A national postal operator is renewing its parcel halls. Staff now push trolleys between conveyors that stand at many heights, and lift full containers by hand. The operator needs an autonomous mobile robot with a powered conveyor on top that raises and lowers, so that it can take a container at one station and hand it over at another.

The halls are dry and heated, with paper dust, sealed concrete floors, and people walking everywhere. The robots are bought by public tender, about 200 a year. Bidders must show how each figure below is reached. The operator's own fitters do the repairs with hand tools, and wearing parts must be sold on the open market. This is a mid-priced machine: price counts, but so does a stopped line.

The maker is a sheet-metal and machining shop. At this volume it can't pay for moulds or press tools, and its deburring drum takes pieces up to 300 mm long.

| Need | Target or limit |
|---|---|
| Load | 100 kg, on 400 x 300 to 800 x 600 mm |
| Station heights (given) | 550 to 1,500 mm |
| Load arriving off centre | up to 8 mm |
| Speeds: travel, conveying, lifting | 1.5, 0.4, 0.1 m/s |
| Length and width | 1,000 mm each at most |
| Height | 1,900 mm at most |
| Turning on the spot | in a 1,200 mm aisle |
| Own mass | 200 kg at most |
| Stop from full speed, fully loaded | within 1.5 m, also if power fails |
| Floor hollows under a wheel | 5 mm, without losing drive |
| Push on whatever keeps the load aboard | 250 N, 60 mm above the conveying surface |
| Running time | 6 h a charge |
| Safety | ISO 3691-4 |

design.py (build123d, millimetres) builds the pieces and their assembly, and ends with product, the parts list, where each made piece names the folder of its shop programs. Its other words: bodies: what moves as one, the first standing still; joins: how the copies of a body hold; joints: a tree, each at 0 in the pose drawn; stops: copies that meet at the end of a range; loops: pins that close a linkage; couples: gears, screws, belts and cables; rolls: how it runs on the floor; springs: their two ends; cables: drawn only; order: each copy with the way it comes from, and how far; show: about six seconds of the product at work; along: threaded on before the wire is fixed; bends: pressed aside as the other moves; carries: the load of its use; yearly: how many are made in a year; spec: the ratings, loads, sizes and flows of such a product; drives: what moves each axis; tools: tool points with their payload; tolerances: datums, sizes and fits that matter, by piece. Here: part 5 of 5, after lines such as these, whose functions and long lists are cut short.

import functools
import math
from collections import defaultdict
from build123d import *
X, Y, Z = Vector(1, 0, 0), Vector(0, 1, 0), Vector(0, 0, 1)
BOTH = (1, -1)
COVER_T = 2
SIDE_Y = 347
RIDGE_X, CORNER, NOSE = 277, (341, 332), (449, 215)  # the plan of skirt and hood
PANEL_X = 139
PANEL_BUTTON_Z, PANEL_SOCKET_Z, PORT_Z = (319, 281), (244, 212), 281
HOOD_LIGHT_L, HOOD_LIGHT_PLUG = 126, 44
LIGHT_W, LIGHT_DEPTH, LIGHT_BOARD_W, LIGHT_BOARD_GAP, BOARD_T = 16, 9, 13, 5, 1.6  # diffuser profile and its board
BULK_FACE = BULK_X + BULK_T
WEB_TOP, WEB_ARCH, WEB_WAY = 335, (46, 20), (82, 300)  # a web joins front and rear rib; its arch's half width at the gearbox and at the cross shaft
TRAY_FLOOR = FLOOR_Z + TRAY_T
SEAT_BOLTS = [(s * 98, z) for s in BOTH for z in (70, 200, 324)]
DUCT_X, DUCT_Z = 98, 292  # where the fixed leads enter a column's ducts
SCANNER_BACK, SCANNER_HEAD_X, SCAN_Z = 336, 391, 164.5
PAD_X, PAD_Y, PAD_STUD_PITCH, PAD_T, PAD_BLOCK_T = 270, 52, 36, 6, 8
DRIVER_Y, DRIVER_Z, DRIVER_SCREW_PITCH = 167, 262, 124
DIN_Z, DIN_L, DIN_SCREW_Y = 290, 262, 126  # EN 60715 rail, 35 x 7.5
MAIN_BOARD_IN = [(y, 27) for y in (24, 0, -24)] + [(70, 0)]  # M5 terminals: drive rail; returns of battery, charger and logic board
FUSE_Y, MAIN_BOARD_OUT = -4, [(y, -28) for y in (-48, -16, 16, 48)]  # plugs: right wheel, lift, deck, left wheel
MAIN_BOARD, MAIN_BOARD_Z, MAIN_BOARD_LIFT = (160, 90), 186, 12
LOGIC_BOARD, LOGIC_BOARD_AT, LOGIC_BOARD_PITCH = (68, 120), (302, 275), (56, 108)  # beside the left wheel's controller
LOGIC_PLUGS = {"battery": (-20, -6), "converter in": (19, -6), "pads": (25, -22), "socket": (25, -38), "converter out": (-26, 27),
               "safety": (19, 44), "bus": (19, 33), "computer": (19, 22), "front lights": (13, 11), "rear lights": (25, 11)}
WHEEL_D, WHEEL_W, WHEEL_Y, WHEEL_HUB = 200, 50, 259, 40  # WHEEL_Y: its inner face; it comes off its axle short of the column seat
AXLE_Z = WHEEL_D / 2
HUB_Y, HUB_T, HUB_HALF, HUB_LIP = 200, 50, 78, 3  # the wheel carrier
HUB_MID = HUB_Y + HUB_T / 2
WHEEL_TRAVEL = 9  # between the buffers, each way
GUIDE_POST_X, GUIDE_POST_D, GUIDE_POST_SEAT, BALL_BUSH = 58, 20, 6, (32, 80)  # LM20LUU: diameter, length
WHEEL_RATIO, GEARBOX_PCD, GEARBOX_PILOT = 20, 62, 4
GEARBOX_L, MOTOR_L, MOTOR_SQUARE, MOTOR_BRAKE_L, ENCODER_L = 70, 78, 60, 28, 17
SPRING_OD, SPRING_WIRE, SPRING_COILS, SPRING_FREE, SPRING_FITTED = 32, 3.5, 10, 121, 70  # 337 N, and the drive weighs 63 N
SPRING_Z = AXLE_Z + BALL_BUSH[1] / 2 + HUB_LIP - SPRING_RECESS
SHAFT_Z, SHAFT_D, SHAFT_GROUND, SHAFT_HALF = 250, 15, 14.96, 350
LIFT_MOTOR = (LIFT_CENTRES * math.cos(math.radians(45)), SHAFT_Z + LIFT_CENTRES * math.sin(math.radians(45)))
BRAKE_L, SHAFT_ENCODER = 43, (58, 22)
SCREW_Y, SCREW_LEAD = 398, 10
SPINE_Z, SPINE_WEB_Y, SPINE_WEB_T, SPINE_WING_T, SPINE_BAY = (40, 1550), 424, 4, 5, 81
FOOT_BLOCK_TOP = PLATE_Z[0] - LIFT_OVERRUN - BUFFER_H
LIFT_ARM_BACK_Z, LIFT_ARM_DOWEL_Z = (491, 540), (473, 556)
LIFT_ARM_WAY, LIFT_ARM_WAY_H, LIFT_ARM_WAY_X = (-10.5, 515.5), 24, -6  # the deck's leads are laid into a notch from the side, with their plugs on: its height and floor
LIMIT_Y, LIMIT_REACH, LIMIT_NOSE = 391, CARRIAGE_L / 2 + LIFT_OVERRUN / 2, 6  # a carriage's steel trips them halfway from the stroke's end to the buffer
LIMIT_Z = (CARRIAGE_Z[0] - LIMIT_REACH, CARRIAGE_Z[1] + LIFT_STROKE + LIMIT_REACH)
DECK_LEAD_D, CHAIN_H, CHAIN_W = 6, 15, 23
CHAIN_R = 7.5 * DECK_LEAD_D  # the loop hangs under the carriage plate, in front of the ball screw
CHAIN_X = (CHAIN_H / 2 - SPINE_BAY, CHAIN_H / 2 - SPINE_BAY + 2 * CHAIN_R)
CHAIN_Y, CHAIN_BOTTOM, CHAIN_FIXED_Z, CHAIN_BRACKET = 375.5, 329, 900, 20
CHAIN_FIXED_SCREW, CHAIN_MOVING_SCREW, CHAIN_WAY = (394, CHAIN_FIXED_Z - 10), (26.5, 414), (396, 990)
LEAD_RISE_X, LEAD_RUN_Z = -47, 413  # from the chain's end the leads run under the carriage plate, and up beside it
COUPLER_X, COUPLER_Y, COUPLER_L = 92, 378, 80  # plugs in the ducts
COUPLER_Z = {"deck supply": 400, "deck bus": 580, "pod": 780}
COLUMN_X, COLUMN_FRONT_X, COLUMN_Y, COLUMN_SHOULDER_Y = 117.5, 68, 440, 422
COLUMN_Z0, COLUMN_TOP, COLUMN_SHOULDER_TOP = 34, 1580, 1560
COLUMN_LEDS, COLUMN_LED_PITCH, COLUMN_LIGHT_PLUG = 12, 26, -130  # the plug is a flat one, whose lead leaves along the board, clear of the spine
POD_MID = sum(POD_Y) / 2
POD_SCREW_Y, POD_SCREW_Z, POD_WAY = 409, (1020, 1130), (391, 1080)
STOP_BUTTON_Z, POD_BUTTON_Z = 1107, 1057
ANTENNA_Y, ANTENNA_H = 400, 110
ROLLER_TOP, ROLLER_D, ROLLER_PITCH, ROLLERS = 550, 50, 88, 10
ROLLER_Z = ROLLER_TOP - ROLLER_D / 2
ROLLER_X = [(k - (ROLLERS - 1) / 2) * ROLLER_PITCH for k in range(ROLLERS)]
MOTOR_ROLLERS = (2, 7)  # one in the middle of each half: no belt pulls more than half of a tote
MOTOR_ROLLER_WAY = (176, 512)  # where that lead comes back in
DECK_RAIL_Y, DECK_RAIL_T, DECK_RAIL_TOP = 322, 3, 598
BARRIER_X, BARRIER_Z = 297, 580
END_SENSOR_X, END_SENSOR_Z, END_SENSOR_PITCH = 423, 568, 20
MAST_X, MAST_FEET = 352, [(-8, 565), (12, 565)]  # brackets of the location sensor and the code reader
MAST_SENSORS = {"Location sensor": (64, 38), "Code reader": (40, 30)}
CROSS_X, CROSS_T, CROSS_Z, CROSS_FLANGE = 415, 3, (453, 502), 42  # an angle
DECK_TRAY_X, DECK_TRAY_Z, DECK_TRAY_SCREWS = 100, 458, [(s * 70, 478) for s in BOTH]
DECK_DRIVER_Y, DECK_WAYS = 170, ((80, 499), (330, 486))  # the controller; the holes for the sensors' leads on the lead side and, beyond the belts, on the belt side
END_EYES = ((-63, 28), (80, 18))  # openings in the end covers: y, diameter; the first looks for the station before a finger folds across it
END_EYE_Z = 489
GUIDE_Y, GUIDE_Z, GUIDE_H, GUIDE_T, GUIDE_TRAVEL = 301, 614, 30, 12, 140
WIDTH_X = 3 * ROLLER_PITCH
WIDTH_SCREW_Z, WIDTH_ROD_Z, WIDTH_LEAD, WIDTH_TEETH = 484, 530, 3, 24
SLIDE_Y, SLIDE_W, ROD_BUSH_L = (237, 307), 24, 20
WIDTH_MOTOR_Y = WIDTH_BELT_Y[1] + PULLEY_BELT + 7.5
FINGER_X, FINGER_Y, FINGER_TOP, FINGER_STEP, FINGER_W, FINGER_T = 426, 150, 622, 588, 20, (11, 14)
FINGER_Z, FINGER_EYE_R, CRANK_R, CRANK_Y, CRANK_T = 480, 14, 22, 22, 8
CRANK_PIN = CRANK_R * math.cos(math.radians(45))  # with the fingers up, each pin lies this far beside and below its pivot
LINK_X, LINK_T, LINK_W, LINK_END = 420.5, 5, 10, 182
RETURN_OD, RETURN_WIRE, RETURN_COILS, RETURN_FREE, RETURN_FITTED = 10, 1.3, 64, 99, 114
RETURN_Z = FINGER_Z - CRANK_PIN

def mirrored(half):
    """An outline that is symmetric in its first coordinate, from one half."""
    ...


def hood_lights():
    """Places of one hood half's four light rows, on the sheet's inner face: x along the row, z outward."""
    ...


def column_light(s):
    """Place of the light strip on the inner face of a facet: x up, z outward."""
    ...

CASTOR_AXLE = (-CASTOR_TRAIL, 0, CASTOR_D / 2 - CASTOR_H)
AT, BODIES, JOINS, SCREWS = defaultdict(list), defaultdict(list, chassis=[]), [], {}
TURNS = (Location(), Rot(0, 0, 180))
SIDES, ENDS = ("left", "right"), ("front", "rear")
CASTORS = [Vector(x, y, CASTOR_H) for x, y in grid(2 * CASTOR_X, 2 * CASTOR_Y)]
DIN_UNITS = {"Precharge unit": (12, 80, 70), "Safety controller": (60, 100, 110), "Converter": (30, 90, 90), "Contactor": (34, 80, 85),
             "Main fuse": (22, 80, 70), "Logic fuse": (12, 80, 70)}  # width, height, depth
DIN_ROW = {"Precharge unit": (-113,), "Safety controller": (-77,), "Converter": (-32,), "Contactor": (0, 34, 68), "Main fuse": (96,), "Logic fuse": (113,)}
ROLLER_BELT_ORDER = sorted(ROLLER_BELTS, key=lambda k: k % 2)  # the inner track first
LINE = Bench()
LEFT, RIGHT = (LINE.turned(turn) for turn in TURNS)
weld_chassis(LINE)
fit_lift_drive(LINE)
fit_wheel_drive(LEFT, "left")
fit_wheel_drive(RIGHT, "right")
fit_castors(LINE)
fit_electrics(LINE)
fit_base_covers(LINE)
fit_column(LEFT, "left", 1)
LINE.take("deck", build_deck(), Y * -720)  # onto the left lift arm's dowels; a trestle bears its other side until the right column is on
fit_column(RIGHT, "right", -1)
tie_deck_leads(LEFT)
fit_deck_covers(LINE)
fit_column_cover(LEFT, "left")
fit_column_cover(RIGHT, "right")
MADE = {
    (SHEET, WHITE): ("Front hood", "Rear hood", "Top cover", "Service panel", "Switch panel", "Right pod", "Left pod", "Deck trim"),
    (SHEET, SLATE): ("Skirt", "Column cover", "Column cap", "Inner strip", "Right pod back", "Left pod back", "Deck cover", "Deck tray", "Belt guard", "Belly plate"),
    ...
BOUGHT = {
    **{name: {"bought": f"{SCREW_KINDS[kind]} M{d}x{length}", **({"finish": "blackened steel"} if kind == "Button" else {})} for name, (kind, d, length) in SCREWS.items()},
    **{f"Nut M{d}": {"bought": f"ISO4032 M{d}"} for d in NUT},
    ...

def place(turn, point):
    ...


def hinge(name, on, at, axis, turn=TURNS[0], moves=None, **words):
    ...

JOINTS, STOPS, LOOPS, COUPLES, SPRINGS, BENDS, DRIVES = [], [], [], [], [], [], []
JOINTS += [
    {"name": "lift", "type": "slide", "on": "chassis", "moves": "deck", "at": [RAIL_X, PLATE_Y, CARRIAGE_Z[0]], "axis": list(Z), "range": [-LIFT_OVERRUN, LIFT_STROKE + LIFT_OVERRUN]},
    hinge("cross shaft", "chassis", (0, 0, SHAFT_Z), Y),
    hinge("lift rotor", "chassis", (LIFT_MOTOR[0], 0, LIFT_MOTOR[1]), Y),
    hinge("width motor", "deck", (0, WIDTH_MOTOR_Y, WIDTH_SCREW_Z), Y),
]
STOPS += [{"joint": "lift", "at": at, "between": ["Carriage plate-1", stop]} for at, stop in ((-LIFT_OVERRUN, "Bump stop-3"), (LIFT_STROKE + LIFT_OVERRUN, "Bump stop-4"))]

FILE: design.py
for n, (turn, side, end, s) in enumerate(zip(TURNS, SIDES, ENDS, BOTH), 1):
    slide, wheel, guide = f"{side} suspension", f"{side} wheel", f"{side} guide"
    JOINTS += [
        {"name": slide, "type": "slide", "on": "chassis", "moves": slide, "at": place(turn, (GUIDE_POST_X, HUB_MID, AXLE_Z)), "axis": list(Z), "range": [-WHEEL_TRAVEL, WHEEL_TRAVEL]},
        hinge(wheel, slide, (0, WHEEL_Y + WHEEL_W / 2, AXLE_Z), Y, turn),
        hinge(f"{side} rotor", slide, (0, HUB_Y - GEARBOX_L, AXLE_Z), Y, turn),
        hinge(f"{side} ball screw", "chassis", (0, SCREW_Y, FOOT_BLOCK_TOP), Z, turn),
        hinge(f"{end} lead screw", "deck", (WIDTH_X, 0, WIDTH_SCREW_Z), Y, turn),
        {"name": guide, "type": "slide", "on": "deck", "moves": guide, "at": place(turn, (WIDTH_X, SLIDE_Y[0], WIDTH_ROD_Z)), "axis": list(Y * -s), "range": [0, GUIDE_TRAVEL]},
        hinge(f"{end} stop", "deck", (FINGER_X, CRANK_Y, FINGER_Z), X * -s, turn, moves=f"{end} crank", range=[0, 90]),
        hinge(f"{end} link", f"{end} crank", (FINGER_X, CRANK_Y + CRANK_PIN, RETURN_Z), X * -s, turn),
        *[hinge(f"{end} finger {k}", "deck", (FINGER_X, y, FINGER_Z), X * -s, turn) for k, y in ((1, FINGER_Y), (2, -FINGER_Y))],
    ]
    LOOPS += [{"between": [f"{end} link", f"{end} finger {k}"], "at": place(turn, (FINGER_X, y + CRANK_PIN, RETURN_Z)), "axis": list(X)} for k, y in ((1, FINGER_Y), (2, -FINGER_Y))]
    STOPS += [
        {"joint": slide, "at": -WHEEL_TRAVEL, "between": [f"Ball bush-{2 * n}", f"Droop ring-{2 * n}"]},
        {"joint": slide, "at": WHEEL_TRAVEL, "between": [f"Wheel carrier-{n}", f"Bump stop-{n}"]},
        {"joint": guide, "at": 0, "between": [f"Guide carrier-{n}", f"Shaft collar-{2 * n}"]},
        {"joint": guide, "at": GUIDE_TRAVEL, "between": [f"Guide carrier-{n}", f"Shaft collar-{2 * n - 1}"]},
        *[{"joint": f"{end} stop", "at": 0, "between": [f"Finger-{k}", f"Finger rest-{k}"]} for k in (2 * n - 1, 2 * n)],
    ]
    COUPLES += [
        {"follows": f"{side} rotor", "drive": wheel, "ratio": WHEEL_RATIO, "between": [f"Wheel motor rotor-{n}", f"Gearbox output-{n}"], "unit": True},
        {"follows": f"{side} ball screw", "drive": "lift", "ratio": -360 / SCREW_LEAD, "between": [f"Ball screw-{n}", f"Ball nut-{n}"], "unit": True},
    ]
    SPRINGS += [
        {"copy": f"Wheel spring-{n}", "from": [slide, place(turn, (0, HUB_MID, SPRING_Z))], "to": ["chassis", place(turn, (0, HUB_MID, SPRING_Z + SPRING_FITTED))]},
        {"copy": f"Return spring-{n}", "from": [f"{end} link", place(turn, (LINK_X, LINK_END, RETURN_Z))], "to": ["deck", place(turn, (LINK_X, LINK_END + RETURN_FITTED, RETURN_Z))]},
    ]
    dowels = [copy for copy, holder, _ in JOINS if holder == f"Lift arm-{n}"][:len(LIFT_ARM_DOWEL_Z)]
    stem = [f"Lift arm-{n}", *dowels, *[f"Button screw M8x25-{k}" for k in (2 * n - 1, 2 * n)]]  # with what lies in it
    BENDS += [[f"Brush strip-{k}", copy] for k in (2 * n - 1, 2 * n) for copy in stem]
    DRIVES += [
        {"joint": wheel, "by": [f"Wheel motor stator-{n}", f"Wheel motor rotor-{n}"], "rated": 23.5, "peak": 47, "speed": 860, "brake": True},
        {"joint": f"{end} stop", "by": [f"Stop motor case-{n}", f"Stop motor shaft-{n}"], "rated": 2.7, "peak": 4.5, "speed": 140},
    ]
for k, at in enumerate(CASTORS, 1):
    JOINTS += [hinge(f"castor fork {k}", "chassis", at, Z), hinge(f"castor wheel {k}", f"castor fork {k}", at + Vector(CASTOR_AXLE), Y)]
for k, x in enumerate(ROLLER_X):
    JOINTS.append(hinge(f"roller {k + 1}", "deck", (x, 0, ROLLER_Z), Y))
for n, motor in enumerate(MOTOR_ROLLERS, 1):
    DRIVES.append({"joint": f"roller {motor + 1}", "by": [f"Motor roller core-{n}", f"Motor roller-{n}"], "rated": 4, "peak": 10, "speed": 920, "brake": True})
    for k in (motor + s * away for away in (1, 2) for s in BOTH):
        nearer = k + (1 if k < motor else -1)
        COUPLES.append({"follows": f"roller {k + 1}", "drive": f"roller {nearer + 1}", "belt": f"Roller belt-{ROLLER_BELT_ORDER.index(min(k, nearer)) + 1}",
                        "between": [BODIES[f"roller {j + 1}"][0] for j in (k, nearer)]})
COUPLES += [
    {"follows": "cross shaft", "drive": "left ball screw", "ratio": 1, "between": ["Mitre gearbox input-1", "Mitre gearbox output-1"], "unit": True},
    {"follows": "lift rotor", "drive": "cross shaft", "between": ["Small lift pulley-1", "Large lift pulley-1"], "belt": "Lift belt-1"},
    {"follows": "front lead screw", "drive": "left guide", "ratio": 360 / WIDTH_LEAD, "between": ["Lead screw-1", "Lead nut-1"], "unit": True},
    {"follows": "right guide", "drive": "front lead screw", "ratio": WIDTH_LEAD / 360, "between": ["Lead nut-2", "Lead screw-1"], "unit": True},
    {"follows": "width motor", "drive": "front lead screw", "between": ["Double pulley-1", "Width pulley-1"], "belt": "Width belt-2"},
    {"follows": "rear lead screw", "drive": "width motor", "between": ["Width pulley-2", "Double pulley-1"], "belt": "Width belt-1"},
]
DRIVES += [
    {"joint": "lift", "by": ["Lift motor stator-1", "Lift motor rotor-1"], "rated": 1950, "peak": 3900, "speed": 100, "brake": True},
    {"joint": "left guide", "by": ["Width motor case-1", "Width motor shaft-1"], "rated": 300, "peak": 300, "speed": 15},
]


# Electrics
# Battery rail: 25.6 V, 60 Ah, 100 A at most. Plus runs to the 80 A main fuse, the return to an M5 terminal on the distribution board, each in 16 mm2.
#   The charging pads reach it in 10 mm2, through a contactor that the safety controller closes only at the dock.
#   The battery's gauge reports to the computer on CAN: at 25 % the robot goes to the dock, at 10 % it lowers its deck and switches the converter off.
# Drive rail: from the main fuse into the top of the first contactor, from its bottom into the top of the second, from that one's bottom to another such terminal,
#   16 mm2; the controllers share 75 A between them. Each coil has its own output of the safety controller, which reads the mirror contact back.
#   Before the contactors close, the precharge unit fills the rail's 6 mF from the logic fuse: 1.2 A, 0.5 s.
#   Wheel motors, 2 x 20 A, 40 A peak: a servo controller each, 30 A fuse, twin 4 mm2 supply; motor and brake, 0.3 A, in one lead, encoder in another.
#   Lift motor, 20 A, 40 A peak: the third servo controller, 30 A fuse; motor lead, encoder lead, and the shaft brake, 1 A, on its brake output.
#   Deck, 15 A fuse: a twin 1.5 mm2 lead through the energy chain to the conveyor controller. That drives two motor rollers, 4.5 A each, with their brakes, 0.3 A each,
#   the width motor, limited to its rated 1.5 A, and two stop motors, 1 A each, with their encoders, and reads eight light barriers and four sensors.
# Logic supply: plus from the 15 A logic fuse and a return from the distribution board, each in 2.5 mm2, run to the logic board, and from there in a twin lead to the
#   converter; the main switch works its enable input. The plus pad and the service panel's charge socket feed the same point, each through a 10 A fuse and a diode.
#   So the dock, which gives 8 A until the robot asks for more, or an 8 A hand charger starts the logic and charges a flat or tripped battery, with all contactors open.
# Logic rail: 24 V, 8 A from the converter, back to the logic board's four fuses. 3 A: the computer, with radio and network socket, 1.9 A.
#   1 A: two chains of four hood light boards, 0.1 A; the last plug of each is spare. 3 A: the safety controller, 1.5 A, whose short-proof outputs and inputs serve
#   both scanners, the shaft encoder, four stop buttons in two channels, six lit buttons, four limit switches, four column light boards and four coils.
#   4 A: the bus leads, from the safety controller to each servo controller, and through the energy chain to the conveyor controller. They carry the
#   computer's CAN, safe torque off, and 24 V for the controllers' logic, sensors and brakes, 3 A in all: these stay alive when the drive rail is off.
# Stopping: a scanner makes the motors ramp down, at 1.2 m/s2 with the deck down and 0.6 raised; at standstill torque goes off and the brakes fall in.
#   A stop button does the same and then opens the contactors. Only a fault or a lost supply leaves the stop to the brakes, 1.4 m/s2 empty and 0.89 loaded; they are tested at each start.
#   At standstill the release button on the service panel frees the wheel brakes from the logic rail, to push the robot; with a flat battery, from the charge socket.
# Tipping, with the wheel springs' 800 N counted and the castors' trail turned in: with 100 kg fully raised two castors lift at 1.9 m/s2 fore and aft and 1.7 sideways;
#   at 1.1 if a 400 mm tote stands at the fingers, and 1.3 if it stands 100 to one side. Rollers and guides centre it before the deck rises. Empty, it takes 145 N sideways at 1.5 m.
#   The safety controller reads the deck's height from the shaft encoder. It allows 1.5 m/s and 1.2 m/s2 in a curve only with the deck down; raised, 0.3 m/s and 0.3 m/s2.
# Lift: if shaft encoder and motor encoder part by 2 mm, as when the belt breaks, the shaft brake falls in; the deck sinks about 30 mm. It runs at 20 mm/s near its ends
#   and stops in 2 mm. A limit switch bars only the way beyond it, so the deck can be driven off again. It moves, up or down, only while both scanners see nobody near.
# Tote: the light barriers slow it to 0.05 m/s before it meets the fingers. The motor rollers, 4 Nm each, and without power their brakes, 5 Nm, hold it while the robot drives,
#   and back it off the fingers before they fold. 100 kg at 1.2 m/s2 asks 3 Nm of one of them at most, and 70 N of a belt.
# Leads pass the height of the scanners' beams only behind them, outside the fan that the columns leave free.
# The leads to the deck and to each pod have an M12 plug in a column's duct. In twin leads plus and return are drawn as one
CABLES = []


def lead(d, *corners, turn=TURNS[0], body="chassis", finish="black rubber"):
    """A cable through corners, which it rounds at three diameters. A body's name or another radius among them holds for the corners after it."""
    at, bodies, radii, radius = [], [], [], 3 * d
    for corner in corners:
        if isinstance(corner, str):
            body = corner
        elif isinstance(corner, (int, float)):
            radius = corner
        else:
            at.append((turn * Location(corner)).position)
            bodies.append(body)
            radii.append(radius)
    ways = [(b - a).normalized() for a, b in zip(at, at[1:])]
    through = [(bodies[0], at[0], ways[0])]
    for on, corner, radius, before, after in zip(bodies[1:], at[1:], radii[1:], ways, ways[1:]):
        back = max(3, radius * math.tan(math.radians(before.get_angle(after) / 2)))
        through += [(on, corner - before * back, before), (on, corner + after * back, after)]
    through.append((bodies[-1], at[-1], ways[-1]))
    through = [a for a, b in zip(through, through[1:]) if (a[1] - b[1]).length > 0.5] + through[-1:]
    CABLES.append({"d": d, "finish": finish, "through": [[on, [round(v, 2) + 0.0 for v in p], [round(v, 3) + 0.0 for v in way]] for on, p, way in through]})


def logic_plug(name, x, aside=0):
    """A lead's first two corners: its plug on the logic board, and straight out to x."""
    y, z = (a + b for a, b in zip(LOGIC_BOARD_AT, LOGIC_PLUGS[name]))
    return [(BULK_FACE + MAIN_BOARD_LIFT + BOARD_T, y + aside, z), (x, y + aside, z)]


def wire_base():
    board, plug_x, plug_y = BULK_FACE + MAIN_BOARD_LIFT + BOARD_T, BULK_FACE + 14, DRIVER_Y + 31
    port = TRAY_FLOOR + 21
    supply, power, feedback, bus = (DRIVER_Z + k * 22 for k in (-1.5, -0.5, 0.5, 1.5))
    (right, lift, _, left), low, high = [(y, MAIN_BOARD_Z + z) for y, z in MAIN_BOARD_OUT], DIN_Z - 40, DIN_Z + 40
    safety, front = DIN_ROW["Safety controller"][0], BULK_FACE + DIN_UNITS["Safety controller"][2]
    rail, battery, charger, back_from_logic = ((y, MAIN_BOARD_Z + z) for y, z in MAIN_BOARD_IN)
    plus, (logic,), (precharge,), (converter,) = functools.partial(lead, finish="red rubber"), *(DIN_ROW[name] for name in ("Logic fuse", "Precharge unit", "Converter"))
    (first, second, dock), flank = DIN_ROW["Contactor"], safety + DIN_UNITS["Safety controller"][0] / 2
    plus(8, (-142, 30, 332), (-142, 124, 332), (-142, 124, 174), (163, 124, 174), (163, 98, low))
    lead(8, (-160, 30, 332), (-160, 126, 332), (-160, 113, 181), (215, 113, 181), (215, *battery), (board, *battery))
    plus(8, (162, 100, high), (162, 100, high + 25), (162, first, high + 25), (162, first, high))
    plus(8, (178, first, low), (178, first, low - 25), (232, first, low - 25), (232, second, high + 25), (178, second, high + 25), (178, second, high))  # the two in series
    plus(8, (165, second + 6, low), (165, *rail), (board, *rail))
    plus(7, (146, 102, high), (146, 102, high + 22), (146, 58, high + 22), (146, 58, high))
    plus(7, (PAD_X, 34, 51), (PAD_X, 34, 160), (215, 52, 160), (178, dock, 205), (178, dock, low))
    lead(7, (PAD_X, -34, 51), (PAD_X, -34, 150), (200, *charger), (board, *charger))
    for k, y in enumerate(DIN_ROW["Contactor"]):  # coils
        lead(3, (BULK_FACE + DIN_UNITS["Contactor"][2], y, 275 + 6 * k), (218, y, 275 + 6 * k), (218, flank, 275 + 6 * k))
    plus(4, (134, 88, high), (134, 88, high + 14), (134, logic, high + 14), (134, logic, high))
    plus(3, (138, logic, low), (138, logic, low - 15), (138, precharge, low - 15), (138, precharge, low))
    plus(3, (150, precharge, low), (150, precharge, low - 20), (150, second - 6, low - 20), (150, second - 6, low))
    lead(3, (160, precharge, high), (160, precharge, 352), (160, -90, 352), (160, -90, DIN_Z + 50))
    plus(4, *logic_plug("battery", 190, 2.5), (190, 240, 236), (190, logic, 236), (150, logic, 236), (150, logic, low))
    lead(4, *logic_plug("battery", 182, -2.5), (182, 240, 215), (182, 110, 196), (165, *back_from_logic), (board, *back_from_logic))
    lead(5, *logic_plug("converter in", 199), (199, 280, 240), (199, -12, 240), (199, converter, 226), (168, converter, 226), (168, converter, DIN_Z - 45))
    lead(5, *logic_plug("converter out", 214), (214, 276, 342), (214, 5, 342), (214, converter, 353), (170, converter, 353), (170, converter, DIN_Z + 45))
    lead(4, *logic_plug("safety", 198), (198, 285, 327), (198, flank, 327))
    lead(4, *logic_plug("bus", 205), (205, 285, 327), (205, flank, 327))
    plus(4, *logic_plug("pads", 258), (PAD_X, 70, 230), (PAD_X, 70, 51))
    lead(4, *logic_plug("computer", 222), (222, 150, 210), (234, 100, 138), (234, -17, 132), (150, -17, 112), (98, -17, 112), (98, -17, port), (132, -17, port))
    lead(4, (160, safety, DIN_Z - 50), (160, safety, 112), (98, -51, 112), (98, -51, port), (132, -51, port))
    lead(3, (-133, 20, 327), (-100, 20, 327), (-60, 50, 327), (60, 50, 327), (104, 86, 327), (104, 86, 120), (104, 48, port), (132, 48, port))  # charge gauge
    lead(4, (0, 14, SHAFT_Z + SHAFT_ENCODER[0] / 2), (0, 14, 316), (0, 100, 316), (WEB_WAY[0], 150, 304), (WEB_WAY[0], 245, 304), (288, 245, 304), (288, -68, 298), (front, -68, 298))
    for s, side, terminal in zip(BOTH, SIDES, (left, right)):
        slide = f"{side} suspension"
        lead(8, (board, *terminal), (188, *terminal), (188, s * 228, 178), (plug_x, s * 228, 178), (plug_x, s * 228, supply), (plug_x, s * plug_y, supply))
        lead(8, (plug_x, s * plug_y, power), (plug_x, s * 250, power), (155, s * 250, 158), (155, s * 106, 158), slide, (0, s * 91, 174), (0, s * 91, AXLE_Z + 42))
        lead(5, (plug_x, s * plug_y, feedback), (plug_x, s * 263, feedback), (168, s * 263, 148), (168, s * 118, 153), (70, s * 118, 153), slide, (0, s * 15, 153), (0, s * 15, AXLE_Z + 20))
        lead(4, (plug_x, s * plug_y, bus), (plug_x, s * 214, bus), (201, s * 214, 334), (201, safety + s * (flank - safety), 334))
    lead(8, (board, *lift), (205, *lift), (205, -243, 312), (-190, -243, 312), (-190, -255, supply), (-plug_x, -255, supply), (-plug_x, -plug_y, supply))
    lead(4, (-plug_x, -plug_y, bus), (-plug_x, -215, bus), (-170, -224, bus), (-170, -228, 320), (215, -228, 320), (250, -95, 308), (front, -95, 308))
    x, z = LIFT_MOTOR
    lead(8, (-plug_x, -plug_y, power), (-plug_x, -232, power), (-155, -232, 168), (-155, -118, 168), (-70, -118, 168), (60, -29, 168), (x, -29, z - 42))
    lead(5, (-plug_x, -plug_y, feedback), (-plug_x, -268, feedback), (-168, -268, 155), (-168, -116, 155), (-80, -116, 155), (-50, 16, 165), (x, 16, 165), (x, 16, z - 20))
    lead(4, (-plug_x, -plug_y, power + 6), (-plug_x, -218, power + 6), (-145, -218, 178), (-145, -114, 178), (-90, -114, 178), (-60, 35, 176), (0, 35, 176), (0, 35, SHAFT_Z - 51.5))
    lead(5, (344, -44, SCAN_Z - 22), (344, -44, 200), (200, -90, 200), (200, -90, DIN_Z - 50))
    lead(5, (-344, 44, SCAN_Z - 22), (-344, 44, 190), (-330, 232, 230), (-250, 232, 320), (262, 232, 320), (262, -55, 306), (front, -55, 306))
    back = SIDE_Y - COVER_T - 38
    for k, z in enumerate(PANEL_BUTTON_Z):
        lead(4, (PANEL_X, -back, z), (PANEL_X, -288, z), (246, -288, z), (246, -102, 300 - 8 * k), (front, -102, 300 - 8 * k))
    data, charge = PANEL_SOCKET_Z
    lead(4, (PANEL_X, -back, data), (PANEL_X, -288, data), (215, -288, data), (215, -130, 145), (215, 17, 114), (90, 17, 112), (90, 17, port), (132, 17, port))
    lead(6, (PANEL_X, -back, charge), (PANEL_X, -286, charge), (246, -286, charge), *logic_plug("socket", 246)[::-1])
    lead(4, (-PANEL_X, -back, PORT_Z), (-PANEL_X, -285, PORT_Z), (-205, -285, 304), (-205, -222, 304), (240, -222, 304), (240, converter, 304), (BULK_FACE + 90, converter, 304))
    lead(4, (-plug_x, plug_y, supply), (-plug_x, 222, supply), (-165, 222, 162), (-165, 128, 162), (-90, 124, 162), (80, 62, 150), (80, 57, port), (132, 57, port))


def wire_lights():
    feeds = {1: logic_plug("front lights", 290), -1: [*logic_plug("rear lights", 232), (232, 275, 312), (232, 225, 312), (-270, 225, 312)]}
    for turn, s in zip(TURNS, BOTH):
        def back(place, along, depth=0):
            return (turn * place * Pos(along * HOOD_LIGHT_PLUG, -2.4, -LIGHT_BOARD_GAP - BOARD_T - depth)).position

        rows = hood_lights()
        chain = [(rows[k], along) for k, along in ((0, -1), (0, 1), (1, 1), (1, -1), (3, 1), (3, -1), (2, 1), (2, -1))][::s]
        for a, b in zip(chain[1::2], chain[2::2]):
            lead(3, back(*a), back(*a, 25), back(*b, 25), back(*b))
        lead(3, *feeds[s], back(*chain[0], 25), back(*chain[0]))


def wire_columns():
    safety, front = DIN_ROW["Safety controller"][0], BULK_FACE + DIN_UNITS["Safety controller"][2]

    def riser(s, k, lane, z):
        """From the safety controller to the foot of the duct on the k side of column s."""
        x, up = k * DUCT_X + lane[0], DUCT_Z + lane[1]
        y, out = 236 + k * 6 + lane[0], 268 + k * 7 + lane[0]
        return [(front, safety + s * 12 + k * 6, z), (out, safety + s * 12 + k * 6, z), (out, s * y, up), (x, s * y, up), (x, s * 412, up)]

    for turn, s in zip(TURNS, BOTH):
        for k in BOTH:
            plug, z = (k * COUPLER_X, s * COUPLER_Y), COUPLER_Z["pod"]
            lead(4, *riser(s, k, (-5, 4), 272), (k * DUCT_X - 5, s * 412, z - 80), (*plug, z - 20), (*plug, z))
            lead(4, (*plug, z + COUPLER_L), (*plug, z + COUPLER_L + 15), (k * 109, s * 388, 905), (k * 109, s * 416, 950), (k * 103, s * POD_WAY[0], 1035),  # slack, to draw the cover off
                 (k * 103, s * POD_WAY[0], POD_WAY[1] - 2), (k * 150, s * POD_WAY[0], POD_WAY[1] - 2), (k * 150, s * POD_WAY[0], STOP_BUTTON_Z - 15))
            lead(3, (k * 140, s * (POD_MID + 9), STOP_BUTTON_Z - 15), (k * 140, s * (POD_MID + 9), POD_BUTTON_Z + 15))
            strip = [(turn * column_light(k * s) * Pos(COLUMN_LIGHT_PLUG - down, 0, -LIGHT_BOARD_GAP - BOARD_T - depth)).position for down, depth in ((45, 2.2), (8, 2.2), (0, 1))]
            lead(3, *riser(s, k, (5, 4), 278), (k * DUCT_X + 5, s * 412, 800), *strip)
        for z, lane in zip(LIMIT_Z, ((-3, -5), (3, -5))):
            clear = [(s * 108, s * 405, 390), (s * 108, s * 405, z - 60)] * (z > SEAT_BOLTS[-1][1] + 50)
            lead(3, *riser(s, s, lane, 284 + lane[0]), *clear, (s * 100, s * LIMIT_Y, z - 28), (s * 100, s * LIMIT_Y, z - 6))
        x, up, across = -DUCT_X, DUCT_Z + 7.5, [(-WEB_WAY[0], y, WEB_WAY[1]) for y in (210, -265)]
        lead(3, (-133, DRIVER_Y + 31, 284 + s * 11), (-133, 216, 284 + s * 11), (-180, 240 + s * 4, 295 + s * 6), (-155, 240 + s * 4, up + 14), (x, 240 + s * 4, up + 14), *across * (s < 0), (x, s * 300, up), (x, s * 400, up),
             (x, s * 410, 420), (x, s * 410, SPINE_Z[1] + 6), (0, s * ANTENNA_Y, SPINE_Z[1] + 6), (0, s * ANTENNA_Y, COLUMN_TOP - 10))
    (y, z), (fixed, moving), plug = MAIN_BOARD_OUT[2], CHAIN_X, (-COUPLER_X, COUPLER_Y)
    beside, low, board = DECK_LEAD_D / 2 + 0.3, DUCT_Z - 4.5, BULK_FACE + MAIN_BOARD_LIFT + BOARD_T
    supply, bus = COUPLER_Z["deck supply"], COUPLER_Z["deck bus"]
    for k, z, start, rise in ((-1, supply, [(board, y, MAIN_BOARD_Z + z), (232, y, MAIN_BOARD_Z + z)], 386), (1, bus, [(front, -58, 296), (248, -58, 296)], 395)):
        x, y = k * beside - DUCT_X, 226 + k * beside
        lead(DECK_LEAD_D, *start, (start[1][0], y, low), (x, y, low), (x, rise, low), (x, rise, z - 60), (*plug, z - 15), (*plug, z))
    for k, z, duct in ((-1, supply, (-103, 390)), (1, bus, (-91, 393))):
        top, way, chain, arm = z + COUPLER_L, CHAIN_WAY[0] + k * beside, CHAIN_Y + k * beside, LIFT_ARM_WAY[1] + k * beside
        notch, down = LIFT_ARM_WAY[0], 273 - k * beside
        lead(DECK_LEAD_D, (*plug, top), (*plug, top + 12), (*duct, top + 45), (*duct, CHAIN_FIXED_Z), (-102, way, CHAIN_WAY[1] - 40), (-102, way, CHAIN_WAY[1]), (-60, way, CHAIN_WAY[1]),
             (fixed, chain, CHAIN_FIXED_Z + 15), CHAIN_R, (fixed, chain, CHAIN_BOTTOM), (moving, chain, CHAIN_BOTTOM), 3 * DECK_LEAD_D, "deck",
             (moving, chain, LEAD_RUN_Z), (LEAD_RISE_X, chain, LEAD_RUN_Z), (LEAD_RISE_X, chain, arm), (notch, chain, arm), (notch, down, arm), (notch, down, 474 + k * beside),
             (-k * 15, DECK_DRIVER_Y + 41, 474))


def wire_deck():
    z, inner, outer = DECK_TRAY_Z + COVER_T + 14, DECK_DRIVER_Y - 41, DECK_DRIVER_Y + 41
    wire = functools.partial(lead, body="deck")
    for k, (x, low) in zip(MOTOR_ROLLERS[::-1], mirrored([MOTOR_ROLLER_WAY])):
        turn, socket = DECK_RAIL_Y + 14, math.copysign(54, x)
        wire(4, (ROLLER_X[k], DECK_RAIL_Y, ROLLER_Z), (ROLLER_X[k], turn, ROLLER_Z), (x, turn, low), (x, 295, low), (x, 270, 484), (2 * socket, 236, 484), (socket, 236, z - 3), (socket, outer, z - 3))
    wire(4, (0, WIDTH_MOTOR_Y + 104, WIDTH_SCREW_Z), (0, -145, WIDTH_SCREW_Z), (32, -100, WIDTH_SCREW_Z + 6), (32, 80, WIDTH_SCREW_Z + 6), (39, 110, z - 2), (39, inner, z - 2))
    for s in BOTH:
        def home(y, x):
            return [(s * 200, y, 467), (s * 150, y, 484), (x, 50, 484), (x, 100, z), (x, inner, z)]

        wire(4, (s * (CROSS_X - CROSS_T - 104), s * CRANK_Y, FINGER_Z), (s * 296, s * CRANK_Y, FINGER_Z), (s * 275, s * 40, 467), *home(s * 40, s * 15))
        for y, _ in END_EYES:
            wire(3, (s * (CROSS_X - CROSS_T - 21), s * y, END_EYE_Z), (s * 370, s * y, END_EYE_Z), (s * 300, s * y, 467), *home(s * y, s * 15 + math.copysign(5, y)))
    for turn, s, (way_x, way_z), (length, _) in zip(TURNS, BOTH, DECK_WAYS, MAST_SENSORS.values()):
        def home(k, lane):
            x, socket, cross = k * (way_x + lane * 3.5), k * 45 + lane * 5, 92 + lane * 3.5
            if s > 0:
                return [(x, 335, 550 - lane * 3.5), (x, 335, way_z - 3), (x, 295, way_z - 3), (socket, 250, z + 4), (socket, outer, z + 4)]
            return [(k * (way_x - 20 + lane * 30), 335, way_z + 25), (x, 335, way_z), (x, 280, way_z), (x, cross, 465), (k * 200, cross, 465), (k * 150, cross, 490),
                    (k * (80 + lane * 3.5), 20, 492), (socket, -100, z + 10), (socket, -inner, z + 4)]

        for k in BOTH:
            wire(3, (k * BARRIER_X, 335, BARRIER_Z - 6), (k * BARRIER_X, 335, 550), *home(k, 0 if s > 0 else -1)[s < 0:], turn=turn)
        wire(3, (END_SENSOR_X - 11, 333, END_SENSOR_Z), (395, 333, END_SENSOR_Z), (380, 333, 546), *home(1, 1), turn=turn)
        wire(3, (MAST_X - length / 2, 319, 640), (306, 319, 640), (300, 333, 620), (310, 337, 598), (310, 337, 553.5), *home(1, -1 if s > 0 else 0), turn=turn)


wire_base()
wire_lights()
wire_columns()
wire_deck()

product = {
    "name": "Autonomous mobile robot with lifting roller conveyor",
    "yearly": 200,
    "pieces": {**{name: {"folder": "sensor_mast" if name.endswith("mast") else name.lower().replace(" ", "_").replace("-", "_"), "material": material, "finish": finish}
                  for (material, finish), names in MADE.items() for name in names}, **BOUGHT},
    "bodies": {**BODIES, "chassis": []},
    "joins": JOINS,
    "joints": JOINTS,
    "stops": STOPS,
    "loops": LOOPS,
    "couples": COUPLES,
    "springs": SPRINGS,
    "bends": BENDS,
    "drives": DRIVES,
    "rolls": {"along": list(X), "wheels": [[f"{side} wheel", f"Wheel tread-{n}"] for n, side in enumerate(SIDES, 1)]
              + [[f"castor wheel {n}", f"Castor wheel-{n}"] for n in range(1, len(CASTORS) + 1)]},
    "tools": [{"on": "Lead-side rail-1", "at": [0, 0, ROLLER_TOP], "payload_kg": 100}],
    "carries": [{"on": [BODIES[f"roller {k + 1}"][0] for k in range(ROLLERS)], "newtons": 1000}],
    # In a dry fit each pair is set square and screwed together, its dowel holes are reamed through the first piece into the second, and both get one number.
    "tolerances": {"together": [["Spine", "Column seat"], ["Lift arm", "Carriage plate"],
                                *[pair for rail in ("Lead-side rail", "Belt-side rail") for pair in (["Lift arm", rail], [rail, "Pivot block"])]]},
    "cables": CABLES,
    "order": LINE.steps,
    "show": [
        {"move": {"roll": 400}, "seconds": 1.5},
        {"move": {"lift": 600, "left guide": 100}, "seconds": 2},
        {"move": {"front stop": 90, "rear stop": 90}, "seconds": 0.75},
        {"move": {f"roller {k + 1}": 900 for k in MOTOR_ROLLERS}, "seconds": 1, "steady": True},
        {"move": {"front stop": 0, "rear stop": 0}, "seconds": 0.75},
        {"move": {"lift": 0, "left guide": 0}, "seconds": 1.5},
        {"light": True, "seconds": 0.5},
    ],
    "spec": {"size": [2 * NOSE[0], 2 * COLUMN_Y, COLUMN_TOP + ANTENNA_H], "grams": 170000, "volts": 25.6, "watts": 180, "run_hours": 6,
             "loads": [{"on": "Finger-1", "newtons": 250, "way": list(X), "at": [FINGER_X, FINGER_Y, FINGER_TOP - 10]}]},
}
